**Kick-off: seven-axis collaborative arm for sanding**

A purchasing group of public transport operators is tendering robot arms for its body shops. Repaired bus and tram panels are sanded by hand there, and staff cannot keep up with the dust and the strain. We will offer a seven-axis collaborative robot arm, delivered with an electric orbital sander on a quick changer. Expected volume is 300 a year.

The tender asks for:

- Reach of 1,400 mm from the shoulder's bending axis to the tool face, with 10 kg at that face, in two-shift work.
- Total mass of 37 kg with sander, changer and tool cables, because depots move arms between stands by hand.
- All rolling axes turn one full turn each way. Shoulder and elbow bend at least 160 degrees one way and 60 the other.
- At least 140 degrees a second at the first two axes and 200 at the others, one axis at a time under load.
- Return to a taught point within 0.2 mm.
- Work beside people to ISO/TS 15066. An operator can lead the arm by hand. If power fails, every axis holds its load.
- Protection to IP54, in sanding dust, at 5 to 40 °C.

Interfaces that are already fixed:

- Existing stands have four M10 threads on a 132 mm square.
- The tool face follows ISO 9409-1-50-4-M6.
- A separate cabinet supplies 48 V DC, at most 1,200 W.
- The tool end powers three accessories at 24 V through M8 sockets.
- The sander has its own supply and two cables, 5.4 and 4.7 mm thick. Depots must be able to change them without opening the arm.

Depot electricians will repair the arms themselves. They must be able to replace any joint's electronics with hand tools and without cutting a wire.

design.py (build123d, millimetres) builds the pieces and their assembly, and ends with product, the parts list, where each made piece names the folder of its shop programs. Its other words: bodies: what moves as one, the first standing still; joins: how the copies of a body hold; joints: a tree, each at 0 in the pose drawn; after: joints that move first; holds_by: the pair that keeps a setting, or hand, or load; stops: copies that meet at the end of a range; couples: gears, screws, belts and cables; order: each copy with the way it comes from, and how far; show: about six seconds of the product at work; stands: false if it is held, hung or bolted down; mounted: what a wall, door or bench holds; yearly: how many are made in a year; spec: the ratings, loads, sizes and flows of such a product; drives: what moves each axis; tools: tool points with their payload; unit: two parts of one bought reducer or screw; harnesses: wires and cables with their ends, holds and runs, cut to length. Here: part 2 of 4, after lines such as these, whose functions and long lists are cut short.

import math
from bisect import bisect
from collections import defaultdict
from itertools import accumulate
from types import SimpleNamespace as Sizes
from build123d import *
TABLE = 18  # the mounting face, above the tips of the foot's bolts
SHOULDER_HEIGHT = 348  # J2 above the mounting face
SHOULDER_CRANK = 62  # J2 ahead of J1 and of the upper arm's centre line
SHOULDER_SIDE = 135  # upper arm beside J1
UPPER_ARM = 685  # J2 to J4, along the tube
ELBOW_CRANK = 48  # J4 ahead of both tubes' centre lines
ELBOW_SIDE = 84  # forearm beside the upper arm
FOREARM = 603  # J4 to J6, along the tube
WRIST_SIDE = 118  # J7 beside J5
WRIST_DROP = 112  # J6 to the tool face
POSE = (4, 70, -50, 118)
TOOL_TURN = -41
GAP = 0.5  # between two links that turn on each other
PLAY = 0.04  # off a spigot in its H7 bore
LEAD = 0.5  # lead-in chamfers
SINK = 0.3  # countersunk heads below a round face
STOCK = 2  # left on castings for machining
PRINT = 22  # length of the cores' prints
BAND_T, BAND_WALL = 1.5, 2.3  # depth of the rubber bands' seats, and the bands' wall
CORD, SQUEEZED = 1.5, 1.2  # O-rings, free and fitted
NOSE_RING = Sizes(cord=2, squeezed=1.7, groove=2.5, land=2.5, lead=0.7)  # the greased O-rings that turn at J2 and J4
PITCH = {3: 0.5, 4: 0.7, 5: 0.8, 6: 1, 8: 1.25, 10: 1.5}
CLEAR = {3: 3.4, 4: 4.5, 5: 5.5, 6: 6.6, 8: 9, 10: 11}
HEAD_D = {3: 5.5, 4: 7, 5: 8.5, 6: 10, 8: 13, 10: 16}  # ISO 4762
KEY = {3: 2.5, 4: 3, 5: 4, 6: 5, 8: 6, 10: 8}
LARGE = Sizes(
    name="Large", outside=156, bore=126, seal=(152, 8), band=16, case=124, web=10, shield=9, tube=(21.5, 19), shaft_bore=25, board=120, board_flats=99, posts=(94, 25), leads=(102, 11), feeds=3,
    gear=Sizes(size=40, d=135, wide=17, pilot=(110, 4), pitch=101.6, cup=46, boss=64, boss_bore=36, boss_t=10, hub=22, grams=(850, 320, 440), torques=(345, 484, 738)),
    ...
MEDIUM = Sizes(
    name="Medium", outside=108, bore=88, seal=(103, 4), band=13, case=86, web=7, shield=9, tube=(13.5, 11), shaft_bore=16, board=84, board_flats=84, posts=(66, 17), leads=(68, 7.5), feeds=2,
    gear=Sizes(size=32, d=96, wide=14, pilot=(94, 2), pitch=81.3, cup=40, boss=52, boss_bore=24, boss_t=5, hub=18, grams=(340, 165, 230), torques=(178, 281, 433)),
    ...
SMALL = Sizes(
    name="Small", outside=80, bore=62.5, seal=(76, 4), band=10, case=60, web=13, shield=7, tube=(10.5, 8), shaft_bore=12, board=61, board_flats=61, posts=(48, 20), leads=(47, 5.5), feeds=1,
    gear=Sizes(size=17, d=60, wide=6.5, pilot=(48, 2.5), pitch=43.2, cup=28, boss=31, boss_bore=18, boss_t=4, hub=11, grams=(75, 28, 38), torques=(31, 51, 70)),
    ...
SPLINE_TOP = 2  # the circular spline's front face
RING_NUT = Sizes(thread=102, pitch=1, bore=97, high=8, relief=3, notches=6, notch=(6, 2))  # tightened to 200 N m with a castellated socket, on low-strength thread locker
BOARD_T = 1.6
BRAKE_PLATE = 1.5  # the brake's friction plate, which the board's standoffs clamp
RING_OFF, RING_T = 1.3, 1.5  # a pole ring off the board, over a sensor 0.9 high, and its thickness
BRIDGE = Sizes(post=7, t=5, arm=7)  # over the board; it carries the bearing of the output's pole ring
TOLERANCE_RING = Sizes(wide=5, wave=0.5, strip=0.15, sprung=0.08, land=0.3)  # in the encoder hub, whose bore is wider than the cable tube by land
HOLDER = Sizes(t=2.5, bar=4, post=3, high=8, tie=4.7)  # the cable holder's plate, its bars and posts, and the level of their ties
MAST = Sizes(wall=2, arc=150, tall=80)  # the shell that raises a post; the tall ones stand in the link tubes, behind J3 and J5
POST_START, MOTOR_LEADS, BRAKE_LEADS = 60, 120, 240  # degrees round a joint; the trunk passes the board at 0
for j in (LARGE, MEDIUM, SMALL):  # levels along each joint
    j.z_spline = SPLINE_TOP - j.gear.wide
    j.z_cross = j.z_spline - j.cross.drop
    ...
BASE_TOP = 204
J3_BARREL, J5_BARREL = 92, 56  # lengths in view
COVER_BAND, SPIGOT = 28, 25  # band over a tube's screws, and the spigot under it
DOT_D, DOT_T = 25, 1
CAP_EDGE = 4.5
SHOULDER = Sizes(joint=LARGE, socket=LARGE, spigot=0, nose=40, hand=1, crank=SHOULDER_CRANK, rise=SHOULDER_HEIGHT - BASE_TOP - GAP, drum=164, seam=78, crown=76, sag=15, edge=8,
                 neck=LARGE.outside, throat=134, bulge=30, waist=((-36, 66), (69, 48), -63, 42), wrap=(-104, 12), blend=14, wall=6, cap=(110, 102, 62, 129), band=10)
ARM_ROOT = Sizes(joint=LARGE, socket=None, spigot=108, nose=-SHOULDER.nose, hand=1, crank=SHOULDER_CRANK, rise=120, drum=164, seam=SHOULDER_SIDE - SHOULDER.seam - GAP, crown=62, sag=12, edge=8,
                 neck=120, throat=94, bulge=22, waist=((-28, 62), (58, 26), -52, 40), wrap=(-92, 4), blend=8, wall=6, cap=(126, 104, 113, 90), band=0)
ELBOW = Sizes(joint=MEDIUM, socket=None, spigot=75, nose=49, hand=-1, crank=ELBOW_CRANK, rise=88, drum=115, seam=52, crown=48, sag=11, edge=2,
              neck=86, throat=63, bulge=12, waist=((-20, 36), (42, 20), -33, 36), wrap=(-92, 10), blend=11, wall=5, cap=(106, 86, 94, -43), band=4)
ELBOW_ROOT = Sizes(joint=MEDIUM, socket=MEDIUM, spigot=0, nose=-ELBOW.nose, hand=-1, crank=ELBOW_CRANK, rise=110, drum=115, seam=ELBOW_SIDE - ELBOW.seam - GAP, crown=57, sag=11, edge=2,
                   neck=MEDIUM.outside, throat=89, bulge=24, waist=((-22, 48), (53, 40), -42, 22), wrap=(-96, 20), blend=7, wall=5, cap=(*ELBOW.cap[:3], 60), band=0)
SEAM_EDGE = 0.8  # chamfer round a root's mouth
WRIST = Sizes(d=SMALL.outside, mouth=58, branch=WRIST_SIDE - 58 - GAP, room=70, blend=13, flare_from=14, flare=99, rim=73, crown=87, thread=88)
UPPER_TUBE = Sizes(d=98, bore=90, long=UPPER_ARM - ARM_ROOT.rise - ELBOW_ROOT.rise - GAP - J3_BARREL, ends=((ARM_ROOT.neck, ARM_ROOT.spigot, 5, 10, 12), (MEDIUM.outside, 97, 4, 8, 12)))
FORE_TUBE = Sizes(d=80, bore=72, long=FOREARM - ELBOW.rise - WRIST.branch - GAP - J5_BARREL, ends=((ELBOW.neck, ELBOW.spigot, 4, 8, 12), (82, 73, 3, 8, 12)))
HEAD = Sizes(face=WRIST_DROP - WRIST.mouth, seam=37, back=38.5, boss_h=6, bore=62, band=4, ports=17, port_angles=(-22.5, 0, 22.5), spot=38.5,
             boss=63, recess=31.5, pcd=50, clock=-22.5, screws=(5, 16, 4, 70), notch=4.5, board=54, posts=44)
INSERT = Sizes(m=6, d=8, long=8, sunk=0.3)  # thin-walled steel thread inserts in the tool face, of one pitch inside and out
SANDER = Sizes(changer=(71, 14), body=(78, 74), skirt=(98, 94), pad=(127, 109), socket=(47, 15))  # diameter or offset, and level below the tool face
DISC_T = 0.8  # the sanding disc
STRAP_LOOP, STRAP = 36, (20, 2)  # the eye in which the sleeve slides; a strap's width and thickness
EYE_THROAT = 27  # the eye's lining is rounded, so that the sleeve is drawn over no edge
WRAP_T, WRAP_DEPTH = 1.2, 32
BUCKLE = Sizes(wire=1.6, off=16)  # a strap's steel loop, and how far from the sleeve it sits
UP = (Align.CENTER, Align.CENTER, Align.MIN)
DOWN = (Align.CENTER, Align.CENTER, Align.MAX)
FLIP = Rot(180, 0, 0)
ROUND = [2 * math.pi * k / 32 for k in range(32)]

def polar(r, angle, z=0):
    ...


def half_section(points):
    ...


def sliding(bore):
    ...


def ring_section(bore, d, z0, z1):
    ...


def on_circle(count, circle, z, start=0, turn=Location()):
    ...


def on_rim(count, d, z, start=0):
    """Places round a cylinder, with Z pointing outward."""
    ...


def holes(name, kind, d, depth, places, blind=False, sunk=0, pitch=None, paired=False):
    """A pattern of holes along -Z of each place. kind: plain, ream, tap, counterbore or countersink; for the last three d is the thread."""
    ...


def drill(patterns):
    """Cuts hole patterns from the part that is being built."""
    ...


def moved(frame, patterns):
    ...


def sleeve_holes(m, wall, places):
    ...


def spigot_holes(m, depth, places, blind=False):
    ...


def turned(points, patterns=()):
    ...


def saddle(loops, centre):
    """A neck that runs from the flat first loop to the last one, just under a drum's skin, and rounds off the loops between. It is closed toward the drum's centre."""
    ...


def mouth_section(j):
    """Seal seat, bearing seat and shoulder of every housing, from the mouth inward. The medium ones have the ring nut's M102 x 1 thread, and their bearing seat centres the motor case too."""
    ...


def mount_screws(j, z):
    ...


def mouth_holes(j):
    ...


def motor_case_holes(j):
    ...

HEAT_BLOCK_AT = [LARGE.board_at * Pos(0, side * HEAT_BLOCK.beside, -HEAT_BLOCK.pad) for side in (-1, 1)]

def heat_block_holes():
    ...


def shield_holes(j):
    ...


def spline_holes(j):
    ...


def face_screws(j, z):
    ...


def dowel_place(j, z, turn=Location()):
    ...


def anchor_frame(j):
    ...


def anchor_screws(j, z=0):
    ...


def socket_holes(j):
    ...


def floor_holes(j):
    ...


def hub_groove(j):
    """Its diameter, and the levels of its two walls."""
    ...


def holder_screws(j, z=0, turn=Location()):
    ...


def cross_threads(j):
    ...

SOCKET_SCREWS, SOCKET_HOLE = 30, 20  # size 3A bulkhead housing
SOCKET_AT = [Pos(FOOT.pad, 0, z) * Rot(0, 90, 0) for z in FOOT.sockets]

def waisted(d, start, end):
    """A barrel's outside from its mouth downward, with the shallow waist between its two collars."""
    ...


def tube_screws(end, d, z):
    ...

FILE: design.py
def barrel_section(j, long, end):
    spigot = end[1] - PLAY
    collar = [(j.outside, -long + 7), (end[0], -long + 3)] if end[0] > j.outside else []
    return [*mouth_section(j)[::-1], *waisted(j.outside, long / 3, long - 12), *collar, (end[0], -long, 0.3), (spigot, -long), (spigot, -long - SPIGOT, 1), (j.bore, -long - SPIGOT, LEAD)]


def barrel_holes(j, long, end):
    return [*mouth_holes(j), *spigot_holes(end[2], (end[1] - j.bore) / 2 + 1, tube_screws(end, end[1], -long - COVER_BAND / 2))]


J3_SIZES, J5_SIZES = (MEDIUM, J3_BARREL, UPPER_TUBE.ends[1]), (SMALL, J5_BARREL, FORE_TUBE.ends[1])


def make_upper_arm_barrel():
    return turned(barrel_section(*J3_SIZES), barrel_holes(*J3_SIZES))


def make_forearm_barrel():
    return turned(barrel_section(*J5_SIZES), barrel_holes(*J5_SIZES))


def tube_section(t):
    def end(d, socket, *_):
        seat, deep = d - 2 * BAND_T, SPIGOT + 1
        return [(t.bore, deep + 1.5 * (socket - t.bore)), (socket, deep), (socket, 0, LEAD), (seat, 0, 0.3), (seat, COVER_BAND), (d, COVER_BAND, 0.3), (d, COVER_BAND + 8), (t.d, COVER_BAND + 12 + d - t.d)]
    return end(*t.ends[0]) + [(p[0], t.long - p[1], *p[2:]) for p in end(*t.ends[1])[::-1]]


def tube_end_holes(t, n):
    end, z = t.ends[n], (COVER_BAND / 2, t.long - COVER_BAND / 2)[n]
    return sleeve_holes(end[2], (end[0] - end[1]) / 2, tube_screws(end, end[0] - 2 * BAND_T, z))


def tube_holes(t):
    return tube_end_holes(t, 0) + tube_end_holes(t, 1)


def make_upper_arm_tube():
    return turned(tube_section(UPPER_TUBE), tube_holes(UPPER_TUBE))


def make_forearm_tube():
    return turned(tube_section(FORE_TUBE), tube_holes(FORE_TUBE))


def make_band(d, wide):
    """It is stretched over its seat, and drawn with its free bore."""
    return turned(ring_section(d - 2 * BAND_WALL, d, 0, wide))


# ================================================================ knuckles
def drum_frame(k):
    """On a knuckle's drum, level with the neck's axis; Z points to the seam and X toward the neck's end."""
    return Location(Plane((k.hand * k.crank, 0, k.rise), x_dir=(0, 0, -1), z_dir=(0, 1, 0)))


def joint_frame(k):
    """Where the joint lies in a housing (it has the nose) or against a root (it takes the nose in)."""
    return drum_frame(k) * (Pos(0, 0, k.seam + k.nose) if k.nose > 0 else Pos(0, 0, k.seam + GAP + k.nose) * FLIP)


def dome_radius(k):
    return (k.drum ** 2 / 4 + k.sag ** 2) / (2 * k.sag)


def dome(k, d):
    """Where the dome lies along the drum at diameter d."""
    return dome_radius(k) - k.crown - math.sqrt(dome_radius(k) ** 2 - d ** 2 / 4)


def cap_seat(k):
    return round(dome(k, k.cap[0]) + CAP_EDGE, 1)


def nose_d(k):
    return k.joint.outside - 0.6


def nose_ring(k):
    """Bore of the O-ring that lies in a groove behind a root's mouth and runs on the nose."""
    return k.joint.outside - 1


def nose_groove(k):
    """Its diameter, and the levels of its two walls."""
    return nose_d(k) + 2 * NOSE_RING.squeezed, k.seam - NOSE_RING.land - NOSE_RING.groove, k.seam - NOSE_RING.land


def root_floor(k):
    return k.seam + GAP + k.nose - k.joint.flange[1]


def dome_section(k, start=0):
    """The dome from diameter start outward, and its edge radius."""
    ball, centre = dome_radius(k), k.drum - 2 * k.edge
    lean = math.asin(centre / 2 / (ball - k.edge))
    level, meet, mid = ball - k.crown - (ball - k.edge) * math.cos(lean), 2 * ball * math.sin(lean), (lean + math.pi / 2) / 2
    return [(start, dome(k, start)), ("arc", (start + meet) / 2, dome(k, (start + meet) / 2)), (meet, dome(k, meet)), ("arc", centre + 2 * k.edge * math.sin(mid), level - k.edge * math.cos(mid)), (k.drum, level)]


def neck(k, wall=0):
    """A knuckle's neck; with a wall, the room in it."""
    (back_x, back_z), (front_x, front_z), near, far = k.waist
    r, drum = (k.throat if wall else k.neck) / 2, k.drum / 2 - wall
    loops = [[] for _ in range(6)]
    for a in ROUND:
        c, s = math.cos(a), math.sin(a)
        full = (abs(c) ** 2.5 + abs(s) ** 2.5) ** -0.4
        t, y = (1 + c * full) / 2, s * full * ((far if s > 0 else -near) - wall)
        meet = math.radians(k.wrap[0] + t * (k.wrap[1] - k.wrap[0] - 1.5 * wall))
        land, depth = meet + c * full * math.radians(16), drum - 1 - (1.8 * k.edge + 2) * min(s, 0) ** 4
        points = [(r * c, r * s, 0), (r * c, r * s, k.bulge / 2), (r * c, r * s, k.bulge),
                  (back_x + 1.2 * wall + t * (front_x - back_x - 2.4 * wall), y, back_z + t * (front_z - back_z) - wall / 2),
                  (k.crank + (drum + 1.5) * math.sin(meet), y, k.rise - (drum + 1.5) * math.cos(meet)),
                  (k.crank + depth * math.sin(land), y + s * full * (k.blend if s > 0 and not wall else 0), k.rise - depth * math.cos(land))]
        for loop, (px, py, pz) in zip(loops, points):
            loop.append(Vector(k.hand * px, py, pz))
    return saddle(loops, (k.hand * k.crank, 0, k.rise))


def cored_bore(j):
    """Behind a cast housing's shoulder; the medium one is bored there."""
    return j.case + GAP - 2 * STOCK if j is MEDIUM else j.bore + 2


def drum_room(k):
    """The cored room in a drum, from print to print"""
    j, wide, opening, end = k.joint, k.drum - 2 * k.wall, k.cap[1], cap_seat(k) + 8
    if k.nose > 0:
        mouth, d = k.seam + k.nose + STOCK, j.cross.d - 2 * STOCK
        seat, bore = k.seam + k.nose + j.z_seat, cored_bore(j)
        inside = [(d, seat + STOCK), (bore, seat + STOCK), (bore, seat - 12, -4), (wide, min(seat - 24, k.seam - 8), -4), (wide, end, -4), (opening, end, -2)]
    else:
        mouth, d, floor = k.seam + STOCK, j.outside - 2 * STOCK, root_floor(k)
        step, back, eye = k.seam + k.nose + STOCK, floor - j.floor - STOCK, j.flange[2] + 4
        behind = [(wide, back, -4), (wide, end, -4), (opening, end, -2)] if back - end > 12 else [(opening, back)]
        inside = [(d, step), (j.flange[0] - 2 * STOCK, step), (j.flange[0] - 2 * STOCK, floor + STOCK), (eye, floor + STOCK), (eye, back), *behind]
    return [(0, mouth + PRINT), (d - 3, mouth + PRINT), (d, mouth), *inside, (opening, dome(k, opening) - 1), (opening - 3, -k.crown - PRINT), (0, -k.crown - PRINT)]


def floor_web(k):
    """The floor runs on into the neck and ends in a round bay, so that J2's torque enters both walls without a notch"""
    centre = k.rise - k.bulge
    with BuildPart() as web:
        with BuildSketch(Plane.XY.offset(root_floor(k) - k.joint.floor - STOCK)):
            Rectangle(2 * centre, 2 * k.drum)
            with Locations((centre, k.crank)):
                SlotCenterToCenter(8, spigot_bore(k), mode=Mode.SUBTRACT)
        extrude(amount=k.joint.floor + 2 * STOCK)
    return web.part


def knuckle_room(k):
    """All that the core forms"""
    j, frame, (_, opening, circle, angle) = k.joint, drum_frame(k), k.cap
    with BuildPart() as room:
        add(neck(k, k.wall))
        if k is ARM_ROOT:
            add(frame * floor_web(k), mode=Mode.SUBTRACT)
        elif k is ELBOW_ROOT:  # the floor stays whole round its screws, and a channel leads the wires past it
            with Locations(frame * Pos(0, 0, root_floor(k) + STOCK + 1)):
                Cylinder(j.face[3] / 2 + j.face[0] + 1, j.floor + 2 * STOCK + 2, align=DOWN, mode=Mode.SUBTRACT)
            with Locations(frame * Rot(0, 0, channel_angle(k)) * Pos(k.drum / 2 - 12.5, 0, cap_seat(k) + 4.5)):
                Cylinder(9.5, 27.5, align=UP)
        add(frame * turned(drum_room(k)))
        if circle < opening:  # two lugs for the cap's screws
            with BuildSketch(Plane(frame * Pos(0, 0, cap_seat(k) - STOCK))):
                with PolarLocations((circle + opening) / 4, 2, angle):
                    SlotCenterToCenter((opening - circle) / 2, 12)
            extrude(amount=STOCK + 6, mode=Mode.SUBTRACT)
    return room.part


def cap_screws(k, z):
    return on_circle(2, k.cap[2], z, k.cap[3], FLIP)


def knuckle_holes(k):
    if k.socket:
        end = socket_holes(k.socket)
    else:
        tube = (UPPER_TUBE if k is ARM_ROOT else FORE_TUBE).ends[0]
        end = spigot_holes(tube[2], (k.spigot - k.throat) / 2 + 1, tube_screws(tube, k.spigot, -COVER_BAND / 2)[::-1])  # the knuckle faces its tube
    return [*moved(joint_frame(k), mouth_holes(k.joint) if k.nose > 0 else floor_holes(k.joint)), *moved(drum_frame(k), [holes("cap screws", "tap", 3, 8.5, cap_screws(k, cap_seat(k)), blind=k is ELBOW_ROOT)]), *end]


def bored_section(j):
    """What is cut in a cast housing's mouth; the medium one's narrow bore runs out into the cored room."""
    *seats, (d, z), _ = mouth_section(j)
    return [*seats, (d, z - 3 * STOCK * (j is MEDIUM))]


def make_knuckle(k):
    j, frame, mouth = k.joint, drum_frame(k), k.seam + k.nose
    seat = [(k.drum, k.seam - k.band), (k.drum - 2 * BAND_T, k.seam - k.band), (k.drum - 2 * BAND_T, k.seam)] if k.band else [(k.drum, k.seam, SEAM_EDGE)]
    nose = [(nose_d(k), k.seam), (nose_d(k), mouth, NOSE_RING.lead), (0, mouth)] if k.nose > 0 else [(0, k.seam)]
    with BuildPart() as knuckle:
        add(frame * turned([*dome_section(k), *seat, *nose]))
        add(neck(k))
        add(knuckle_room(k), mode=Mode.SUBTRACT)
        if k.nose > 0:
            bores = bored_section(j)
            add(joint_frame(k) * turned([(0, 0), (j.seal[0], 0), *bores[1:], (0, bores[-1][1])]), mode=Mode.SUBTRACT)
        else:
            add(frame * turned(ring_section(0, *nose_groove(k))), mode=Mode.SUBTRACT)
            bores = [p for d, start, end in ((j.outside + 0.4, k.seam, mouth), (j.flange[0], mouth, root_floor(k))) for p in ((d + 2 * LEAD, start), (d, start - LEAD), (d, end))]
            add(frame * turned([(0, k.seam), *bores, (0, root_floor(k))]), mode=Mode.SUBTRACT)
            add(frame * turned(ring_section(0, floor_spot(k), -k.crown, root_floor(k) - j.floor)), mode=Mode.SUBTRACT)
        add(frame * turned(ring_section(0, k.cap[0], -k.crown, cap_seat(k))), mode=Mode.SUBTRACT)
        if k.socket:
            cut_socket(k.socket)
        else:
            revolve(half_section([(spigot_bore(k), 0), (sliding(k.spigot), 0), (sliding(k.spigot), -SPIGOT, LEAD), (spigot_bore(k), -SPIGOT)]), Axis.Z)
        drill(knuckle_holes(k))
    return knuckle.part


def spigot_bore(k):
    return k.throat + 1


def channel_angle(k):
    return -k.hand * sum(k.wrap) / 2


def floor_spot(k):
    return k.joint.face[3] + HEAD_D[k.joint.face[0]] + 2


def cut_socket(j):
    """The bore that takes a rim flange, and the seat of the band over its screws."""
    Cylinder(j.flange[0] / 2, j.flange[1] - GAP, align=UP, mode=Mode.SUBTRACT)
    revolve(half_section(ring_section(j.outside - 2 * BAND_T, j.outside + 6, 0, j.band)), Axis.Z, mode=Mode.SUBTRACT)


def make_shoulder_housing():
    return make_knuckle(SHOULDER)


def make_upper_arm_root():
    return make_knuckle(ARM_ROOT)


def make_elbow_root():
    return make_knuckle(ELBOW_ROOT)


def make_elbow_housing():
    return make_knuckle(ELBOW)


def cap_section(k):
    """A cap carries the dome on, with a recess for the dot and a rebate for its O-ring."""
    d, seat, groove, hollow, dot = k.cap[0] - 0.4, cap_seat(k), k.cap[0] - 2 * SQUEEZED, k.cap[2] - 11, DOT_D + 0.4
    return [(0, dot_seat(k)), (dot, dot_seat(k)), (dot, dome(k, dot)), ("arc", 0.6 * d, dome(k, 0.6 * d)), (d - 1, dome(k, d - 1)), (d, dome(k, d) + LEAD), (d, seat - 2), (groove, seat - 2), (groove, seat, 0.3),
            (hollow, seat), (hollow - 6, dome(k, hollow) + 2), (DOT_D, dot_seat(k) + 2), (0, dot_seat(k) + 2)]


def dot_seat(k):
    return -k.crown + DOT_T + 0.2


def cap_holes(k):
    top = round(dome(k, k.cap[2] - 7), 1)
    return [holes("screws", "counterbore", 3, cap_seat(k) - top, cap_screws(k, top), sunk=cap_seat(k) - top - cap_grip(k))]


def cap_grip(k):
    return 5 if k is SHOULDER else 3


def make_cap(k):
    return turned(cap_section(k), cap_holes(k))


def make_dot():
    with BuildPart() as dot:
        Cylinder(DOT_D / 2, DOT_T, align=UP)
    return dot.part


# ================================================================ wrist and head
WRIST_FRAME = Location(Plane((0, 0, WRIST.branch), x_dir=(0, 0, -1), z_dir=(0, 1, 0)))


def flare(back):
    """The wrist's diameter at that distance behind the branch."""
    grow = (WRIST.flare - WRIST.d) / 2
    radius = ((WRIST.rim - WRIST.flare_from) ** 2 + grow ** 2) / (2 * grow)
    return WRIST.d + 2 * (radius - math.sqrt(radius ** 2 - (back - WRIST.flare_from) ** 2))


def wrist_branch():
    r, loops = WRIST.d / 2, [[] for _ in range(5)]
    for a in ROUND:
        c, s = math.cos(a), math.sin(a)
        meet, land = math.asin(0.93 * c), math.asin(0.99 * c)
        points = [(r * c, r * s, 0), (r * c, r * s, SMALL.band - 1), (r * c, r * s, SMALL.band + 3), ((r + 1.2) * math.sin(meet), r * s, WRIST.branch - (r + 1.2) * math.cos(meet)),
                  ((r - 0.5) * math.sin(land), (r + WRIST.blend) * s, WRIST.branch - (r - 0.5) * math.cos(land))]
        for loop, p in zip(loops, points):
            loop.append(Vector(p))
    return saddle(loops, (0, 0, WRIST.branch))


def wrist_flank(back=WRIST.rim):
    return [(WRIST.d, -WRIST.flare_from), ("arc", flare(back / 2), -back / 2), (flare(back), -back)]


def wrist_room_section():
    """The cored room in the barrel, from print to print; it follows the flare"""
    j, mouth, tail = SMALL, WRIST.mouth + STOCK, -WRIST.rim - STOCK
    seat, d, bore, cored = WRIST.mouth + j.z_seat, j.cross.d - 2 * STOCK, j.bore - 2 * STOCK, WRIST.thread - 1 - 2 * STOCK
    return [(0, mouth + PRINT + 1), (d, mouth + PRINT), (d, seat + STOCK), (bore, seat + STOCK), (bore, seat - 8), (WRIST.room, seat - 13, -4), (WRIST.room, -WRIST.flare_from),
            ("arc", flare(40) - WRIST.d + WRIST.room, -40), (cored, 11.5 - WRIST.rim), (cored, tail - PRINT), (0, tail - PRINT - 1)]


def wrist_rim_section():
    """From the rim inward: the seat of the cap's O-ring, its M88 x 1 thread and the thread's relief"""
    t, rim = WRIST.thread, -WRIST.rim
    return [(t + 0.4, rim, LEAD), (t + 0.4, rim + 2.5), (t, rim + 2.7), (t, rim + 8), (t + 0.4, rim + 8), (t + 0.4, rim + 11)]


def branch_room():
    with BuildSketch() as opening:
        with Locations((0, -4)):
            Ellipse(31, 27)
    return opening.sketch


def wrist_room():
    with BuildPart() as room:
        add(WRIST_FRAME * turned(wrist_room_section()))
        extrude(branch_room(), amount=WRIST.branch - 5)
    return room.part


def wrist_holes():
    return [*moved(WRIST_FRAME * Pos(0, 0, WRIST.mouth), mouth_holes(SMALL)), *socket_holes(SMALL)]


def make_wrist_housing():
    """A flared T in one piece: the branch rises along Z from its end face and blends into the barrel along Y."""
    j, rim = SMALL, wrist_rim_section()
    with BuildPart() as housing:
        add(WRIST_FRAME * turned([(0, WRIST.mouth), (WRIST.d, WRIST.mouth), *wrist_flank(), *rim, (0, rim[-1][1])]))
        add(wrist_branch())
        add(wrist_room(), mode=Mode.SUBTRACT)
        add(WRIST_FRAME * Pos(0, 0, WRIST.mouth) * turned([(0, 0), (j.seal[0], 0), *mouth_section(j)[1:], (j.bore, j.z_seat - 12), (0, j.z_seat - 12)]), mode=Mode.SUBTRACT)
        cut_socket(j)
        drill(wrist_holes())
    return housing.part


def wrist_cap_section():
    top, rim, t, dot = -WRIST.crown, -WRIST.rim, WRIST.thread, DOT_D + 0.4
    return [(0, top + DOT_T), (dot, top + DOT_T), (dot, top), (WRIST.flare, top + 2.5, -7), (WRIST.flare, rim, LEAD), (t - 2, rim), (t - 2, rim + 2.5), (t, rim + 2.5), (t, rim + 8, 0.7), (t - 7, rim + 8, LEAD),
            (t - 7, top + 6, 1.5), (DOT_D, top + 4), (0, top + 4)]


def wrist_cap_holes():
    return [holes("pin spanner", "plain", 3, 1.2, on_circle(2, 16, -WRIST.crown + DOT_T, 0, FLIP), blind=True)]  # under the dot


def make_wrist_cap():
    return turned(wrist_cap_section(), wrist_cap_holes())


def head_section():
    j, seat = SMALL, WRIST.d - 2 * BAND_T
    floor, eye = j.flange[1] + j.floor, j.flange[2] + 1
    return [(HEAD.bore, HEAD.seam, LEAD), (WRIST.d, HEAD.seam, 0.3), (WRIST.d, GAP + HEAD.band, 0.3), (seat, GAP + HEAD.band), (seat, GAP, 0.3), (j.flange[0], GAP, LEAD), (j.flange[0], j.flange[1]),
            (eye, j.flange[1], LEAD), (eye, floor), (HEAD.bore, floor)]


PORT_AT = [on_rim(1, 2 * HEAD.spot, HEAD.ports, a)[0] for a in HEAD.port_angles]
PORT_SEAL = (12.5, 0.8)  # the flat ring under each port
PORT_SEATS = [place * Pos(0, 0, PORT_SEAL[1]) for place in PORT_AT]
BUTTON_AT = on_rim(1, 2 * HEAD.spot, HEAD.ports, 180)[0]
PORT_THREAD, BUTTON_THREAD = (8, 0.5), (12, 0.75)
SPOT_FACES = [*((p, 13) for p in PORT_AT), (BUTTON_AT, 16)]


def head_holes():
    m, _, count, circle = HEAD.screws
    return [*floor_holes(SMALL), holes("tool flange screws", "tap", m, 11, on_circle(count, circle, HEAD.seam, 45), blind=True),
            holes("ports", "tap", PORT_THREAD[0], 9, PORT_AT, blind=True, pitch=PORT_THREAD[1]), holes("button", "tap", BUTTON_THREAD[0], 11.5, [BUTTON_AT], blind=True, pitch=BUTTON_THREAD[1])]


def make_head():
    with BuildPart() as head:
        revolve(half_section(head_section()), Axis.Z)
        for place, d in SPOT_FACES:
            with Locations(place):
                Cylinder(d / 2, 3, align=UP, mode=Mode.SUBTRACT)
        drill(head_holes())
    return head.part


def tool_flange_section():
    rim = HEAD.face - HEAD.boss_h
    return [(0, rim), (HEAD.recess, rim), (HEAD.recess, HEAD.face, LEAD), (HEAD.boss - PLAY / 2, HEAD.face, LEAD), (HEAD.boss - PLAY / 2, rim), (WRIST.d, rim, 1), (WRIST.d, HEAD.seam, 0.3),
            (HEAD.bore - PLAY, HEAD.seam), (HEAD.bore - PLAY, HEAD.seam - 2, LEAD), (HEAD.board + 3, HEAD.seam - 2, LEAD), (HEAD.board + 3, HEAD.back), (0, HEAD.back)]


NOTCH_W = 10
INDEX = Sizes(circle=75, wide=1.5, deep=0.5)  # four marks, each a dot with a tick out to the rim


def tool_flange_holes():
    m, _, count, circle = HEAD.screws
    eight, floor = on_circle(8, HEAD.pcd, HEAD.face, HEAD.clock), HEAD.face - HEAD.boss_h - HEAD.notch
    return [holes("thread inserts", "tap", INSERT.d, INSERT.long + 1, eight[1:4] + eight[5:], blind=True, pitch=PITCH[INSERT.m]), holes("tool dowels", "ream", 6, 6, eight[::4], blind=True),
            holes("rim screws", "plain", CLEAR[m], floor - HEAD.seam, on_circle(count, circle, floor, 45)),
            holes("index marks", "plain", 2, 1.5, on_circle(4, INDEX.circle, HEAD.face - HEAD.boss_h, HEAD.clock), blind=True),
            holes("standoffs", "tap", 3, 7, on_circle(2, HEAD.posts, HEAD.back, 90, FLIP), blind=True)]


def make_tool_flange():
    with BuildPart() as flange:
        revolve(half_section(tool_flange_section()), Axis.Z)
        with BuildSketch(Plane.XY.offset(HEAD.face)):
            with PolarLocations(HEAD.screws[3] / 2 + 5, 4, 45):
                SlotCenterToCenter(10, NOTCH_W)
        extrude(amount=-HEAD.boss_h - HEAD.notch, mode=Mode.SUBTRACT)
        with BuildSketch(Plane.XY.offset(HEAD.face - HEAD.boss_h)):
            with PolarLocations(INDEX.circle / 2 + 2, 4, HEAD.clock):
                SlotCenterToCenter(4, INDEX.wide)
        extrude(amount=-INDEX.deep, mode=Mode.SUBTRACT)
        drill(tool_flange_holes())
    return flange.part


TOOL_SOCKETS = {"J1": (5.5, -12.5), "J2": (12, 12), "J3": (14, 0), "J4": (12, -12), "J5": (-17, 10)}  # trunk, the three ports, the button
TOOL_TIE = (-11, 0)  # the trunk is tied to the board through two holes


def make_tool_board():
    with BuildPart() as board:
        with BuildSketch():
            Circle(HEAD.board / 2)
            with PolarLocations(HEAD.posts / 2, 2, 90):
                Circle(1.6, mode=Mode.SUBTRACT)
            with Locations(TOOL_TIE), GridLocations(0, 7, 1, 2):
                Circle(1.6, mode=Mode.SUBTRACT)
            with Locations(TOOL_SOCKETS["J1"]), Locations((-8.4, 0)), GridLocations(0, 5, 1, 2):  # pegs of the Nano-Fit socket
                Circle(0.85, mode=Mode.SUBTRACT)
        extrude(amount=BOARD_T)
    return board.part


# ================================================================ standard parts and bought units
def make_cap_screw(m, long):
    with BuildPart() as screw:
        revolve(half_section([(0, m), (HEAD_D[m], m, m / 10), (HEAD_D[m], 0), (m, 0), (m, -long, m / 9), (0, -long)]), Axis.Z)
        with BuildSketch(Plane.XY.offset(m)):
            RegularPolygon(KEY[m] / 2, 6, major_radius=False)
        extrude(amount=-0.55 * m, mode=Mode.SUBTRACT)
    return screw.part


def make_countersunk_screw(m, long):
    with BuildPart() as screw:
        revolve(half_section([(0, 0), (2.24 * m, 0), (m, -0.62 * m), (m, -long, m / 10), (0, -long)]), Axis.Z)
        with BuildSketch():
            RegularPolygon((m + 1) / 4, 6, major_radius=False)
        extrude(amount=-0.45 * m, mode=Mode.SUBTRACT)
    return screw.part


def make_dowel(d, long):
    return turned([(0, 0), (d, 0, d / 10), (d, long, d / 10), (0, long)])


def make_pull_dowel(d, long):
    """Its thread takes the puller."""
    return turned([(d / 2, 0), (d, 0, 0.2), (d, -long, d / 10), (0, -long), (0, -0.4 * long), (d / 2, -0.4 * long)])


def make_thread_insert():
    return turned([(INSERT.m, 0, LEAD), (INSERT.d, 0), (INSERT.d, -INSERT.long, 0.3), (INSERT.m, -INSERT.long)])

def make_standoff(long):
    with BuildPart() as post:
        revolve(half_section([(0, long), (6.5, long, 0.45), (6.5, 0, 0.45), (2.35, 0), (2.35, -0.75), (3, -0.75), (3, -6, 0.3), (0, -6)]), Axis.Z)
        with BuildSketch():
            RegularPolygon(2.75, 6, major_radius=False, rotation=30)
        extrude(amount=long + 6, both=True, mode=Mode.INTERSECT)
        with Locations((0, 0, long)):
            Cylinder(1.5, min(6, long - 0.8), align=DOWN, mode=Mode.SUBTRACT)
    return post.part


def make_o_ring(bore, cord=CORD):
    with BuildPart() as ring:
        Torus((bore + cord) / 2, cord / 2)
    return ring.part


def make_tool_port():
    """M8 panel socket to IEC 61076-2-104."""
    with BuildPart() as port:
        with BuildSketch():
            RegularPolygon(5.25, 6, major_radius=False)
        extrude(amount=3.5)
        revolve(half_section([(0, -8), (PORT_THREAD[0], -8), (PORT_THREAD[0], 0), (9.6, 0), (9.6, 8), (0, 8)]), Axis.Z)
        revolve(half_section(ring_section(5.4, 8, 2, 8)), Axis.Z, mode=Mode.SUBTRACT)
    return port.part


def make_port_seal():
    return turned(ring_section(PORT_THREAD[0] + 0.1, PORT_SEAL[0], 0, PORT_SEAL[1]))


def make_port_cap():
    with BuildPart() as cap:
        revolve(half_section([(0, 13), (12.5, 13, LEAD), (12.5, 8), (8, 8), (8, 3.5), (6, 3.5), (6, 8.5), (0, 8.5)]), Axis.Z)
        with Locations((0, 0, 13)):
            Box(14, 1.2, 2.4, mode=Mode.SUBTRACT)
            with PolarLocations(7.4, 8, 22.5):
                Cylinder(1.6, 5, align=DOWN, mode=Mode.SUBTRACT)
    return cap.part


def make_metal_port_cap():
    with BuildPart() as cap:
        revolve(half_section([(0, 16), (10, 16, LEAD), (10, 8), (8, 8), (8, 3.5), (6, 3.5), (6, 8.5), (0, 8.5)]), Axis.Z)
        with Locations((0, 0, 12)), PolarLocations(5, 20):
            Box(0.6, 0.6, 6, rotation=(0, 0, 45), mode=Mode.SUBTRACT)
    return cap.part


def make_guide_button():
    return turned([(0, -10), (BUTTON_THREAD[0], -10), (BUTTON_THREAD[0], 0), (15.5, 0), (15.5, 3, 1), (10.2, 3), (10.2, -1), (0, -1)])


def make_guide_button_key():
    return turned([(0, 0), (10, 0), (10, 3.8, -1), (0, 3.8)])


HOOD = Sizes(seam=22, gasket=1.5, lever=7, peg=(3, 27))  # level of a hood's mouth; its pegs' offset, diameter and level


def make_base_socket():
    """Size 3A bulkhead housing with its insert and locking lever."""
    with BuildPart() as socket:
        with BuildSketch():
            RectangleRounded(28, 40, 5)
            with GridLocations(0, SOCKET_SCREWS, 1, 2):
                Circle(CLEAR[3] / 2, mode=Mode.SUBTRACT)
        extrude(amount=3)
        with BuildSketch():
            RectangleRounded(24, 24, 4)
        extrude(amount=HOOD.seam - HOOD.gasket)
        with BuildSketch(Plane.XZ.offset(13.7), Plane.XZ.offset(-15.2)):  # the lever's cheeks
            with Locations((HOOD.lever, HOOD.seam)):
                SlotCenterToCenter(18, 6, rotation=90)
            with Locations((HOOD.lever, HOOD.peg[1] + 5)):  # their hooks are drawn as forks
                SlotCenterToCenter(10, HOOD.peg[0] + 0.2, rotation=90, mode=Mode.SUBTRACT)
        extrude(amount=1.5)
        with Locations(Pos(HOOD.lever, 0, 13) * Rot(90, 0, 0)):
            Cylinder(2, 33)
    return socket.part


def make_socket_gasket():
    with BuildPart() as gasket:
        with BuildSketch(Plane.XY.offset(HOOD.seam)):
            RectangleRounded(25, 25, 4.5)
            RectangleRounded(21, 21, 2.5, mode=Mode.SUBTRACT)
        extrude(amount=-HOOD.gasket)
    return gasket.part


def make_base_plug():
    """Size 3A hood with an M20 gland."""
    with BuildPart() as plug:
        with BuildSketch(Plane.XY.offset(HOOD.seam)):
            RectangleRounded(26, 27, 5)
        extrude(amount=28)
        fillet(plug.edges().group_by(Axis.Z)[-1], 2.5)
        with Locations(Pos(HOOD.lever, 0, HOOD.peg[1]) * Rot(90, 0, 0)):
            Cylinder(HOOD.peg[0] / 2, 33)
        with BuildSketch(Plane.XY.offset(50), Plane.XY.offset(58)):
            RegularPolygon(10.5, 6, major_radius=False)
        extrude(amount=5)
        revolve(half_section([(0, 50), (19, 50), (19, 69, -3), (0, 69)]), Axis.Z)
    return plug.part


def make_quick_changer():
    d, high = SANDER.changer
    return turned([(0, -3), (HEAD.recess - PLAY, -3, LEAD), (HEAD.recess - PLAY, 0), (d, 0, 1), (d, high, LEAD), (30, high), (30, high + 6, 1), (0, high + 6)],
                  [holes("screws", "counterbore", 6, high, on_circle(4, HEAD.pcd, high, HEAD.clock + 45), sunk=high - 5), holes("dowel", "plain", 6.03, 4.2, on_circle(1, HEAD.pcd, 0, HEAD.clock, FLIP)),
                   holes("socket", "plain", 8, 7, [CHANGER_SOCKET])])


CHANGER_SOCKET = on_rim(1, SANDER.changer[0], SANDER.changer[1] / 2, 5)[0]


def make_sander_body():
    """Motor housing with its seams, cooling slots and connector boss."""
    (d, low), top, (out, level) = SANDER.body, SANDER.changer[1], SANDER.socket
    with BuildPart() as body:
        seams = [p for z in (28, 42) for p in ((d, z - 0.6), (d - 1.2, z), (d, z + 0.6))]
        revolve(half_section([(0, top + 6.5), (30, top + 6.5), (30, top, LEAD), (d, top, 2), *seams, (d, low), (12.1, low), (12.1, low - 25), (0, low - 25)]), Axis.Z)
        with BuildSketch(Plane.XY.offset(level)):
            with Locations((0, out - 4)):
                RectangleRounded(24, 22, 5)
        extrude(amount=35)
        with Locations((0, 0, low - 6)), PolarLocations(d / 2, 16):
            Box(8, 9, 3.5, mode=Mode.SUBTRACT)
        with Locations((0, out, level)):
            Cylinder(4, 7, align=UP, mode=Mode.SUBTRACT)
    return body.part


def make_sander_skirt():
    (d, low), (neck_d, top) = SANDER.skirt, SANDER.body
    with BuildPart() as skirt:
        revolve(half_section([(20, top), (d - 3, top, -3), (d - 3, top + 7), (d, top + 8), (d, low, 1), (d - 6, low), (d - 9, top + 3), (20, top + 3)]), Axis.Z)
        with BuildSketch(Plane.XY.offset(top)):  # dust port
            with Locations((0, neck_d / 2 + 5.5)):
                RectangleRounded(22, 10, 4)
        extrude(amount=-20)
    return skirt.part


def make_sander_pad():
    (d, low), top = SANDER.pad, SANDER.skirt[1] + 1
    return turned([(0, SANDER.body[1] - 24.9), (12, SANDER.body[1] - 24.9), (12, top), (d - 19, top, -1), (d - 17, top + 3), (d, low - 2), (d, low - DISC_T), (0, low - DISC_T)])


def make_sanding_disc():
    d, low = SANDER.pad
    return turned(ring_section(0, d, low - DISC_T, low), [holes("dust holes", "plain", 9, DISC_T, on_circle(8, 65, low))])


def make_changer_plug():
    """M8 cable plug to IEC 61076-2-104."""
    return turned([(0, -6), (8, -6, LEAD), (8, 0), (10, 0), (10, 7), (9, 7), (9.6, 20), (7, 28), (0, 28)])


def make_sander_plug():
    """Angled M8 cable plug to IEC 61076-2-104; the cable leaves along X."""
    with BuildPart() as plug:
        revolve(half_section([(0, -6), (8, -6, LEAD), (8, 0), (10.5, 0), (10.5, 8), (9.6, 8), (9.6, 22, -3), (0, 22)]), Axis.Z)
        with Locations(Pos(0, 0, 16) * Rot(0, 90, 0)):
            Cone(4.4, 3.5, 20, align=UP)
    return plug.part


def make_tie_mount(k=None):
    """Bonded cable tie mount; its bed of epoxy is drawn as it lies in the spigot of knuckle k"""
    with BuildPart() as mount:
        Box(12.5, 12.5, 2, align=UP)
        Box(5, 8, TIE_MOUNT_H, align=UP)
        with Locations((0, 0, 2)):
            Box(6, 3.6, 1.4, align=UP, mode=Mode.SUBTRACT)
        if k:
            with Locations(Pos(0, 0, spigot_bore(k) / 2) * Rot(90, 0, 0)):
                Cylinder(spigot_bore(k) / 2, 20, mode=Mode.INTERSECT)
    return mount.part


TIE_MOUNT_H = 4.5


def make_strap(d):
    """Hook-and-loop strap: one turn round a link of diameter d, a loose eye round the sleeve on +X, and a second turn that holds the eye to the link."""
    wide, t = STRAP
    r, eye, out, angle = d / 2, STRAP_LOOP / 2, sleeve_offset(d), strap_angle(d)
    with BuildPart() as strap:
        with BuildSketch():
            for inside, mode in ((0, Mode.ADD), (t, Mode.SUBTRACT)):
                (x0, y0, _), (x1, y1, _) = polar(r + t - inside, angle), polar(eye + t - inside, angle)
                Polygon((x0, -y0), (out + x1, -y1), (out + x1, y1), (x0, y0), align=None, mode=mode)
            with Locations((out, 0)):
                Circle(eye + t)
            Circle(r + t)
            Circle(r, mode=Mode.SUBTRACT)
        extrude(amount=wide / 2, both=True)
        add(Pos(out, 0) * turned([(0, wide / 2), (STRAP_LOOP, wide / 2), ("arc", EYE_THROAT, 0), (STRAP_LOOP, -wide / 2), (0, -wide / 2)]), mode=Mode.SUBTRACT)
    return strap.part


def make_wrap(rows, frame, straps):
    """Flat textile wrap, sewn to the eyes of two straps on the tube at frame. It keeps the sliding sleeve on its way and off the tube."""
    start, end = ((frame.inverse() * place * Pos(sleeve_offset(d), 0, side * STRAP[0] / 2)).position for side, (_, d, _, place) in zip((1, -1), straps))
    middles, axial = [Vector(polar(r, angle, z)) for z, angle, r, _ in rows], Vector(0, 0, 1)
    ways = [axial, *(b - a for a, b in zip([start, *middles], [*middles[1:], end])), axial]
    mouth = (STRAP_LOOP + 2 * STRAP[1], STRAP_LOOP + 2 * WRAP_T)
    sizes = [mouth, *((wide, WRAP_DEPTH) for *_, wide in rows), mouth]
    with BuildPart() as wrap:
        for wall, mode in ((0, Mode.ADD), (WRAP_T, Mode.SUBTRACT)):
            for middle, along, (wide, thick) in zip([start, *middles, end], ways, sizes):
                with BuildSketch(Plane(middle, x_dir=along.cross(Vector(middle.X, middle.Y)), z_dir=along)):
                    SlotOverall(wide - 2 * wall, thick - 2 * wall)
            loft(mode=mode)
    return wrap.part


def sleeve_offset(d):
    return (d + STRAP_LOOP) / 2 + STRAP[1]


def strap_angle(d):
    """Where a strap's second turn leaves the sleeve and meets the link."""
    return math.degrees(math.acos((d - STRAP_LOOP) / 2 / sleeve_offset(d)))


def buckle_frame(d):
    return Pos(sleeve_offset(d), 0) * Rot(0, 0, -strap_angle(d)) * Pos((STRAP_LOOP + STRAP[1]) / 2, -BUCKLE.off) * Rot(90, 0, 0)


def make_buckle():
    (wide, t), wire = STRAP, BUCKLE.wire
    with BuildPart() as buckle:
        with BuildSketch():
            SlotCenterToCenter(wide, t + 2 * wire, rotation=90)
            SlotCenterToCenter(wide, t, rotation=90, mode=Mode.SUBTRACT)
        extrude(amount=wire / 2, both=True)
        fillet(buckle.edges().filter_by(Plane.XY), 0.4 * wire)
    return buckle.part


# ================================================================ frames
FOOT_AT = Pos(0, 0, TABLE)


def link_frames(q):
    f1 = FOOT_AT * Rot(0, 0, q[0])
    f2 = f1 * Pos(SHOULDER_CRANK, SHOULDER_SIDE, SHOULDER_HEIGHT) * Rot(0, q[1], 0)
    f3 = f2 * Pos(-SHOULDER_CRANK, 0, UPPER_ARM) * Rot(0, 0, q[2])
    f4 = f3 * Pos(ELBOW_CRANK, -ELBOW_SIDE, 0) * Rot(0, q[3], 0)
    f5 = f4 * Pos(-ELBOW_CRANK, 0, FOREARM) * Rot(0, 0, q[4])
    f6 = f5 * Pos(0, WRIST_SIDE, 0) * Rot(0, q[5], 0)
    return [FOOT_AT, f1, f2, f3, f4, f5, f6, f6 * Pos(0, 0, WRIST_DROP) * Rot(0, 0, q[6])]


def point(frame, *p):
    return [round(v, 4) for v in (frame * Pos(*p)).position]


def way(frame, *p):
    return [round(v, 7) for v in (frame * Pos(*p)).position - frame.position]


def plumb(arm, spin):
    """J1 to J4, completed by the wrist angles that point the tool straight down."""
    x, y, z = way(link_frames((*arm, 0, 0, 0))[4].inverse(), 0, 0, -1)
    return (*arm, math.degrees(math.atan2(y, x)), math.degrees(math.acos(z)), spin)


ANGLES = plumb(POSE, TOOL_TURN)
LINK = link_frames(ANGLES)
LINKS = ["base", "shoulder", "upper arm", "elbow", "forearm", "wrist 1", "wrist 2", "head"]

BASE_SOCKETS = [FOOT_AT * p for p in SOCKET_AT]
SHOULDER_AT = LINK[1] * Pos(0, 0, BASE_TOP + GAP)
UPPER_TUBE_AT = LINK[2] * Pos(-SHOULDER_CRANK, 0, ARM_ROOT.rise)
ARM_ROOT_AT = UPPER_TUBE_AT * FLIP
ELBOW_ROOT_AT = LINK[3] * Pos(0, 0, -ELBOW_ROOT.rise) * Rot(0, 0, 180)
FORE_TUBE_AT = LINK[4] * Pos(-ELBOW_CRANK, 0, ELBOW.rise)
ELBOW_AT = FORE_TUBE_AT * Rot(0, 180, 0)
WRIST_AT = [LINK[5] * Pos(0, 0, -WRIST.branch), LINK[6] * Location(Plane((0, -WRIST.branch, 0), x_dir=(-1, 0, 0), z_dir=(0, 1, 0)))]
HEAD_AT = LINK[7] * Pos(0, 0, -HEAD.face)
TOOL_POST = 5  # standoffs under the tool board
TOOL_BOARD_AT = HEAD_AT * Pos(0, 0, HEAD.back - TOOL_POST) * FLIP
SANDER_AT = LINK[7] * Rot(0, 0, -TOOL_TURN)
CHANGER_PLUG_AT = LINK[7] * CHANGER_SOCKET
SANDER_PLUG_AT = SANDER_AT * Pos(0, *SANDER.socket) * Rot(180, 0, -90)
BELOW = Pos(0, 0, -GAP)


def axis(n, size, housing, output, rim, sense=1, tall=False):
    """sense is -1 where the motor rides on the link that it moves."""
    fixed, turning = (LINKS[n - 1], LINKS[n])[::sense]
    return Sizes(n=n, name=f"J{n}", size=size, housing=housing, output=output, rim=rim, sense=sense, fixed=fixed, turning=turning, rotor=f"J{n} rotor",
                 holder="tall " * tall + "cable holder", mast=MAST.tall if tall else size.masts[0],
                 board_at=housing * size.board_at, holder_at=housing * Pos(0, 0, size.z_bridge - BRIDGE.t) * FLIP, anchor_at=output * anchor_frame(size), copies={})


J1, J2, J3, J4, J5, J6, J7 = AXES = [
    axis(1, LARGE, FOOT_AT * Pos(0, 0, BASE_TOP), SHOULDER_AT * BELOW, True),
    axis(2, LARGE, SHOULDER_AT * joint_frame(SHOULDER) * Rot(0, 0, 90), ARM_ROOT_AT * joint_frame(ARM_ROOT), False),  # its bridge passes between the cap's lugs
    axis(3, MEDIUM, UPPER_TUBE_AT * Pos(0, 0, UPPER_TUBE.long + J3_BARREL), ELBOW_ROOT_AT * BELOW, True, tall=True),
    axis(4, MEDIUM, ELBOW_AT * joint_frame(ELBOW), ELBOW_ROOT_AT * joint_frame(ELBOW_ROOT), False, -1),
    axis(5, SMALL, FORE_TUBE_AT * Pos(0, 0, FORE_TUBE.long + J5_BARREL), WRIST_AT[0] * BELOW, True, tall=True),
    axis(6, SMALL, WRIST_AT[0] * WRIST_FRAME * Pos(0, 0, WRIST.mouth), WRIST_AT[1] * BELOW, True),
    axis(7, SMALL, WRIST_AT[1] * WRIST_FRAME * Pos(0, 0, WRIST.mouth), HEAD_AT, False)]

BASE_EYE, BIGHT_WAY = 130, 90  # degrees about J1: where the sleeve rises, and the way that its bight leads off
# Straps of the sander's sleeve: piece, the link's diameter there, link, place.
STRAPS = [("Base strap", LARGE.outside, 0, J1.housing * Pos(0, 0, -17) * Rot(0, 0, BASE_EYE)),
          ("Upper arm strap", UPPER_TUBE.d, 2, UPPER_TUBE_AT * Pos(0, 0, 86) * Rot(0, 0, -55)),
          ("J3 strap", MEDIUM.outside, 2, UPPER_TUBE_AT * Pos(0, 0, UPPER_TUBE.long + 13) * Rot(0, 0, -28)),
          ("Forearm strap", FORE_TUBE.d, 4, FORE_TUBE_AT * Pos(0, 0, 244) * Rot(0, 0, 25)),
          ("Forearm strap", SMALL.outside, 4, J5.housing * Pos(0, 0, -28) * Rot(0, 0, -85))]

# ================================================================ copies, joins and the order of assembly
# Screws in the joints are class 12.9. All screws go in with threadlocker, and spigots that have no O-ring with anaerobic sealant
PLACES, PIECES, JOINS, ORDER = defaultdict(list), {}, [], []
REAMED_WITH = defaultdict(set)
BODIES = defaultdict(list, {link: [] for link in LINKS})
CAST, TURNED, COATED, ANODISED = "aluminium A356", "aluminium 6061-T6", "#26272a paint", "#26272a anodised"  # the castings are heat-treated to T6 before they are machined, which the foundry sees to


def made(name, material, finish, **more):
    PIECES[name] = {"folder": name.lower().replace(" ", "_"), "material": material, "finish": finish, **more}
    return name


def bought(name, sold_as, **more):
    PIECES[name] = {"bought": sold_as, **more}
    return name


def thread(male, d, pitch, place, start, end):
    return {"male": male, "d": d, "pitch": pitch, "from": point(place, 0, 0, start), "to": point(place, 0, 0, end)}


def tapped(patterns):
    return [thread(False, h.d, h.pitch, p, 0, -h.depth) for h in patterns for p in h.places]


def copy(name, body, place):
    PLACES[name].append(place)
    BODIES[body].append(f"{name}-{len(PLACES[name])}")
    return BODIES[body][-1]


def placed(name, piece):
    return [place * piece for place in PLACES[name]]


def put(copies, frame, travel):
    """A step that comes along the frame's Z, from its negative side if travel is negative."""
    return {"put": copies, "from": way(frame, 0, 0, math.copysign(1, travel)), "travel": abs(travel)}


def cap_screws_in(m, long, body, places):
    name = bought(f"Cap screw M{m}x{long}", f"ISO4762 M{m}x{long}")
    return put([copy(name, body, p) for p in places], places[0], long + 5)


def countersunk_in(hole, long, body, frame):
    name = bought(f"Countersunk screw M{hole.d}x{long}", f"ISO10642 M{hole.d}x{long}")
    return [put([copy(name, body, frame * p * Pos(0, 0, -hole.sunk))], frame * p, long + 5) for p in hole.places]


def pin_link(patterns, long, sleeve, spigot, body, frame):
    """The dowels and then the screws of a sleeve over the spigot that it was reamed with."""
    screws, dowels = patterns
    d = round(dowels.d)
    name = bought(f"Pull dowel {d}x{long}", f"hardened dowel pin {d} m6 x {long}, with a pulling thread and an air flat", **STEEL, grams=round(0.0055 * d ** 2 * long, 1))
    pins = [copy(name, body, frame * p * Pos(0, 0, -SINK)) for p in dowels.places]
    JOINS.extend([pin, piece, "press"] for pin in pins for piece in (spigot, sleeve))
    for one, other in ((sleeve, spigot), (spigot, sleeve)):
        REAMED_WITH[one.split("-")[0]].add(other.split("-")[0])
    return [*(put([pin], frame * p, long + 5) for pin, p in zip(pins, dowels.places)), *countersunk_in(screws, long, body, frame)]


def within(frame, places):
    return [frame * p for p in places]


def band_on(name, carrier, body, place):
    band = copy(made(name, "rubber NBR", "#323336 rubber"), body, place)
    JOINS.append([band, carrier, "press"])  # it holds by its own stretch
    return {"put": [band], "in_place": "opened"}


def standoffs_in(long, body, places):
    name = bought(f"Standoff M3x{long}", f"male-female hexagon standoff M3 x {long} + 6, 5.5 across flats, brass", material="brass C360", finish="brass", grams=round(0.22 * long, 1),
                  threads=[thread(True, 3, 0.5, Pos(), -0.75, -6), thread(False, 3, 0.5, Pos(), long, max(long - 6, 0.8))])
    return put([copy(name, body, p) for p in places], places[0], 30)


def dowel_at(size, body, place):
    return copy(bought("Dowel {}x{}".format(*size), "ISO2338 {}x{}".format(*size)), body, place)


BALL_BEARINGS = {15: "02", 17: "03", 20: "04", 25: "05", 30: "06", 40: "08"}  # ISO 15 bore codes
STEEL = {"material": "bearing steel 100Cr6", "finish": "steel"}
for j in (LARGE, MEDIUM, SMALL):
    for kind in ("motor case", "rim flange", "face flange"):
        made(f"{j.name} {kind}", "aluminium 7075-T6", "aluminium")
    for kind in ("end shield", "cable tube", "encoder hub", "encoder bridge"):
        made(f"{j.name} {kind}", TURNED, "aluminium")
    made(f"{j.name} rotor shaft", "stainless steel 420", "stainless steel")
    made(f"{j.name} bearing cover", "stainless steel 304", "stainless steel")
    for kind in ("cable anchor", *(a.holder for a in AXES if a.size is j)):
        made(f"{j.name} {kind}", "PA12", "white plastic")
    made(f"{j.name} liner", "PA6", "white plastic")
    made(f"{j.name} drive board", "FR4", "green plastic")
    gear_set = "strain wave reducer, cup set size {}, 200 and 202 teeth, hollow, {} N m rated, {} N m average, {} N m peak".format(j.gear.size, *j.gear.torques)
    if j is MEDIUM:
        gear_set += f", its circular spline made as the inner ring of a crossed roller bearing {j.cross.bore} x {j.cross.d} x {j.cross.wide}, {j.cross.kilonewtons} kN static"
        bought("Medium output bearing outer ring", gear_set, **STEEL, grams=j.cross.grams)
    else:
        for kind, grams, threads in zip(("inner", "outer"), j.cross.grams, (tapped([cross_threads(j)]), [])):
            bought(f"{j.name} output bearing {kind} ring", f"crossed roller bearing {j.cross.bore} x {j.cross.d} x {j.cross.drop + j.cross.wide:g}, bolted, {j.cross.kilonewtons} kN static", **STEEL, grams=grams, threads=threads)
    for kind, grams in zip(("circular spline", "flexspline", "wave generator"), j.gear.grams):
        bought(f"{j.name} {kind}", gear_set, material="alloy steel 42CrMo4", finish="steel", grams=grams)
    for kind, grams, material, finish in zip(("stator stack", "stator windings", "magnet ring"), j.motor.grams, ("electrical steel M270-35A", "copper", "mild steel S235"), ("blackened steel", "copper", "steel")):
        bought(f"{j.name} {kind}", f"frameless brushless motor {j.motor.d} x {j.motor.stack}, 48 V, {j.motor.torque} N m, {j.motor.rpm} rpm", material=material, finish=finish, grams=grams)
    for kind, share in (("brake body", 0.8), ("brake disc", 0.1), ("brake hub", 0.1)):
        bought(f"{j.name} {kind}", f"spring-applied brake {j.brake.d} x {j.brake.long} with splined hub, {j.brake.torque} N m, 48 V {j.brake.watts} W", material="mild steel S235", finish="zinc steel",
               grams=round(share * j.brake.grams))
    bought(f"{j.name} pole ring", f"encoder pole ring {j.tail[0]} x {j.ring[0]}, axial nonius, 32 and 31 pairs of {j.ring[2]} mm poles", material="mild steel S235", finish="blackened steel", grams=round(j.ring[0] / 6))
    bought(f"{j.name} lip seal", f"shaft seal {j.gear.d} x {j.seal[0]} x {j.seal[1]}, NBR", material="rubber NBR", finish="black rubber")
    bought(f"{j.name} neck seal", "shaft seal {} x {} x {}, NBR".format(*j.neck), material="rubber NBR", finish="black rubber")
    bought(f"{j.name} wave spring", f"wave spring washer for a {j.front[1]} mm bearing, three waves, {j.spring[0]} strip, free height {j.spring[1]}", material="spring steel", finish="blackened steel", flexible=True)
    bought(f"{j.name} tolerance ring", f"tolerance ring {j.tube[0]} x {hub_groove(j)[0]} x {TOLERANCE_RING.wide}, waves inward, light series", material="stainless spring steel 301", finish="stainless steel", flexible=True)
    bought(f"{j.name} lead bush", f"nylon cable bush for a hole of {j.leads[1]}", material="PA6", finish="white plastic")
    for name, size, code in ((f"Ball bearing {j.front[0]}", j.front, "68{}-2RS C3"), (f"Ball bearing {j.rear[0]}", j.rear, "68{}-2RS C3"), (f"{j.name} encoder bearing", j.tail, "67{}-ZZ C2")):
        for ring in ("inner", "outer"):
            bought(f"{name} {ring} ring", f"deep groove ball bearing {code.format(BALL_BEARINGS[size[0]])}", **STEEL)
PIECES["Medium circular spline"]["threads"] = tapped([cross_threads(MEDIUM)])
made("Medium ring nut", "aluminium 7075-T6", ANODISED, threads=[thread(True, RING_NUT.thread, RING_NUT.pitch, Pos(0, 0, MEDIUM.z_cross), RING_NUT.high, 0)])
made("Large rotor hub", "aluminium 7075-T6", "aluminium")
made("Heat block", TURNED, "aluminium")
bought("Gap pad", "self-adhesive thermal gap pad 20 x 18 x 2, insulating, 3 W/m K", material="silicone", finish="grey rubber", grams=2)


def bearing_at(name, inside, outside, place):
    return [copy(f"{name} inner ring", inside, place), copy(f"{name} outer ring", outside, place)]


def build_rotor(a):
    """The rear bearing is clamped in the end shield, and then pressed onto the shaft by its inner ring."""
    j, H, c = a.size, a.housing, a.copies
    rear = bearing_at(f"Ball bearing {j.rear[0]}", a.rotor, a.fixed, H * Pos(0, 0, j.z_rear))
    steps, seat, long = [{"put": [c["rotor shaft"]]}], c["rotor shaft"], round(15 - j.z_shield)
    if j is LARGE:
        seat = copy("Large rotor hub", a.rotor, H)
        JOINS.append([seat, c["rotor shaft"], "press"])
        steps.append(put([seat], H, long))
    JOINS.extend([[c["magnet ring"], seat, "glue"], [rear[0], c["rotor shaft"], "press"]])
    return [{"group": f"{a.name} shield", "steps": [{"put": [c["end shield"]]}, put(rear, H, 15), put([c["bearing cover"]], H, 10), *countersunk_in(shield_holes(j)[0], j.shield + 1, a.fixed, H),
                                                    put([c["lead bush"]], H, -15)]},
            {"group": a.rotor, "steps": [*steps, put([c["magnet ring"]], H, long), put([f"@{a.name} shield"], H, -50), put([c["brake hub"]], H, -35)]}]


def fit_heat_blocks(a):
    steps, (screws,) = [], heat_block_holes()
    for place in within(a.housing, HEAT_BLOCK_AT if a.size is LARGE else []):
        block, pad = copy("Heat block", a.fixed, place), copy("Gap pad", a.fixed, place)
        JOINS.append([pad, block, "glue"])
        steps += [put([block], place, 15), cap_screws_in(3, 25, a.fixed, within(place * Pos(0, 0, -screws.sunk), screws.places)), put([pad], place, 10)]
    return steps


def build_encoder(a):
    """The output's pole ring on its hub, which runs in the bridge."""
    j, H, c = a.size, a.housing, a.copies
    tail = bearing_at(f"{j.name} encoder bearing", a.turning, a.fixed, H * Pos(0, 0, j.z_bridge - j.tail[2]))
    ring = copy(f"{j.name} pole ring", a.turning, a.output * Pos(0, 0, j.z_ring) * FLIP)
    JOINS.extend([[ring, c["encoder hub"], "glue"], [tail[0], c["encoder hub"], "press"], [tail[1], c["encoder bridge"], "glue"], *([c["tolerance ring"], c[kind], "press"] for kind in ("encoder hub", "cable tube"))])
    return {"group": f"{a.name} encoder", "steps": [{"put": [c["encoder hub"]]}, put([c["tolerance ring"]], H, 12), put([ring], H, 10), put(tail, H, -10), put([c["encoder bridge"]], H, -10)]}


def fit_bearing(a, housing):
    """One ring of screws holds motor case and output bearing; in the medium joints it holds the case alone, and the ring nut follows the bearing."""
    j, H, c = a.size, a.housing, a.copies
    screws = cap_screws_in(*j.mount[:2], a.fixed, within(H, mount_screws(j, j.z_mount)))
    if j is MEDIUM:
        nut = copy("Medium ring nut", a.fixed, H)
        JOINS.append([nut, housing, "glue"])  # thread locker
        return [screws, put([c["output bearing outer ring"], c["circular spline"]], H, 55), put([nut], H, 25)]
    return [put([c["output bearing outer ring"], copy(f"{j.name} output bearing inner ring", a.turning, a.output)], H, 55), screws, put([c["circular spline"]], H, 35)]


def build_joint(a, housing):
    """The motor is built on the bench and slid into its housing; bearing, circular spline, seal and output flange follow from the front.
    The cable tube's end then stands free behind the board, and the output encoder is pushed onto it by its hub, in view; its zero is taught at calibration."""
    j, H, O, c = a.size, a.housing, a.output, a.copies
    flange = "rim flange" if a.rim else "face flange"
    for body, frame, kinds in (
            (a.fixed, H, ("motor case", "stator stack", "stator windings", "end shield", "bearing cover", "brake body", "flexspline", "output bearing outer ring", "lip seal", "encoder bridge")),
            (a.rotor, H, ("rotor shaft", "magnet ring", "brake hub", "brake disc", "wave generator")),
            (a.turning, O, ("circular spline", flange, "cable tube", "liner", "encoder hub", "tolerance ring")),
            (a.rotor, H * Pos(0, 0, j.z_board + RING_OFF), ("pole ring",)), (a.turning, O * Pos(0, 0, SPLINE_TOP + 1 + j.front[2]), ("wave spring",)),
            (a.fixed, H * Pos(0, 0, j.z_boss - j.web), ("neck seal",)), (a.fixed, H * Pos(*polar(j.leads[0] / 2, MOTOR_LEADS, j.z_brake)), ("lead bush",)),
            (a.fixed, a.board_at, ("drive board",)), (a.fixed, a.holder_at, (a.holder,)), (a.turning, a.anchor_at, ("cable anchor",) * a.rim)):
        c.update({kind: copy(f"{j.name} {kind}", body, frame) for kind in kinds})
    front = bearing_at(f"Ball bearing {j.front[0]}", a.rotor, a.turning, H * Pos(0, 0, SPLINE_TOP + 1))
    JOINS.extend([c[first], c[second], "glue"] for first, second in (
        ("stator stack", "motor case"), ("lead bush", "end shield"), ("pole ring", "rotor shaft"), ("liner", "cable tube"),
        ("brake hub", "rotor shaft"), ("wave generator", "rotor shaft")))  # flats drive the last two; their retaining compound is of medium strength and yields to a puller
    JOINS.extend([[front[0], c["rotor shaft"], "press"], [c["lip seal"], housing, "press"], [c["neck seal"], c["motor case"], "press"], [c["cable tube"], c[flange], "press"]])
    deep = round(15 - j.z_bridge)
    output = [{"put": [c[flange]]}, put([c["wave spring"]], O, -15), put([c["cable tube"]], O, -25), put([c["liner"]], O, deep + 20)]
    if a.rim:
        output += [put([c["cable anchor"]], O, 15), cap_screws_in(3, 8, a.turning, within(a.anchor_at, anchor_screws(j, HOLDER.t)))]
    else:
        pin = dowel_at(j.dowel, a.turning, O * dowel_place(j, j.flange[1] - 0.6 * j.dowel[1])[0])
        JOINS.append([pin, c[flange], "press"])
        output.append(put([pin], O, 25))
    last = cap_screws_in(3, 8, a.fixed, within(a.holder_at, holder_screws(j, HOLDER.t)))
    c["last screw"] = last["put"][-1]
    under_board, under_bridge, on_bridge = (within(H, on_circle(3, j.posts[0], z, POST_START, FLIP)) for z in (j.z_brake - BRAKE_PLATE, j.z_board - BOARD_T, j.z_bridge - BRIDGE.t))
    return [
        *build_rotor(a), build_encoder(a),
        {"group": f"{a.name} motor", "steps": [
            {"put": [c["motor case"]]}, put([c["neck seal"]], H, -60), put([c["stator stack"], c["stator windings"]], H, -60), put([f"@{a.rotor}"], H, -deep),
            *countersunk_in(motor_case_holes(j)[2], 8, a.fixed, H), put([c["brake body"], c["brake disc"]], H, -35), standoffs_in(j.posts[1], a.fixed, under_board),
            put([c["pole ring"]], H, -15), *fit_heat_blocks(a),
            put([c["flexspline"]], H, 70), cap_screws_in(*j.cup[:2], a.fixed, within(H, on_circle(*j.cup[2:], j.z_boss + j.gear.boss_t))), put([c["wave generator"]], H, 40), put(front, H, 15),
            put([c["drive board"]], H, -15), standoffs_in(BRIDGE.post, a.fixed, under_bridge)]},
        put([f"@{a.name} motor"], H, deep + 20), *fit_bearing(a, housing), put([c["lip seal"]], H, 25),
        {"group": f"{a.name} output", "steps": output}, put([f"@{a.name} output"], O, deep + 10),
        cap_screws_in(*j.spline[:2], a.turning, [O * p * Pos(0, 0, -spline_holes(j).sunk) for p in spline_holes(j).places]),
        put([f"@{a.name} encoder"], H, -75), cap_screws_in(3, 10, a.fixed, on_bridge), put([c[a.holder]], H, -70), last]


def fit_link(a, link):
    """Joins a joint's output flange and the piece that it turns."""
    j, O = a.size, a.output
    if a.rim:
        return [*pin_link(socket_holes(j), j.rim[1], link, a.copies["rim flange"], a.turning, O * Pos(0, 0, GAP)), band_on(f"{j.name} seam band", link, a.turning, O * Pos(0, 0, GAP))]
    floor = O * Pos(0, 0, j.flange[1] + j.floor)
    ring = [put([copy(made(f"{j.name} clamp ring", "alloy steel 42CrMo4", "blackened steel"), a.turning, floor)], O, 50)] if j.clamp else []
    return [*ring, cap_screws_in(*j.face[:2], a.turning, within(floor, face_screws(j, j.clamp)))]


def seam_band_on(name, k, carrier, body, frame):
    return band_on(name, carrier, body, frame * drum_frame(k) * Pos(0, 0, k.seam - k.band))


def fit_tube_end(t, end, band, tube, spigot, body, frame):
    return [*pin_link(tube_end_holes(t, end), t.ends[end][3], tube, spigot, body, frame), band_on(band, tube, body, frame * Pos(0, 0, end * (t.long - COVER_BAND)))]


def o_ring_at(bore, body, place, cord=CORD):
    return copy(bought(f"O-ring {bore}" + f"x{cord}" * (cord != CORD), f"ORING {bore}x{cord}"), body, place)


def dot_on(cap, body, place):
    dot = copy(made("Dot", "acrylic", "#f07818 plastic"), body, place * FLIP)
    JOINS.append([dot, cap, "glue"])
    return put([dot], place, -5)


def nose_ring_in(k, body, frame):
    return put([o_ring_at(nose_ring(k), body, frame * drum_frame(k) * Pos(0, 0, sum(nose_groove(k)[1:]) / 2), NOSE_RING.cord)], frame * drum_frame(k), 8)
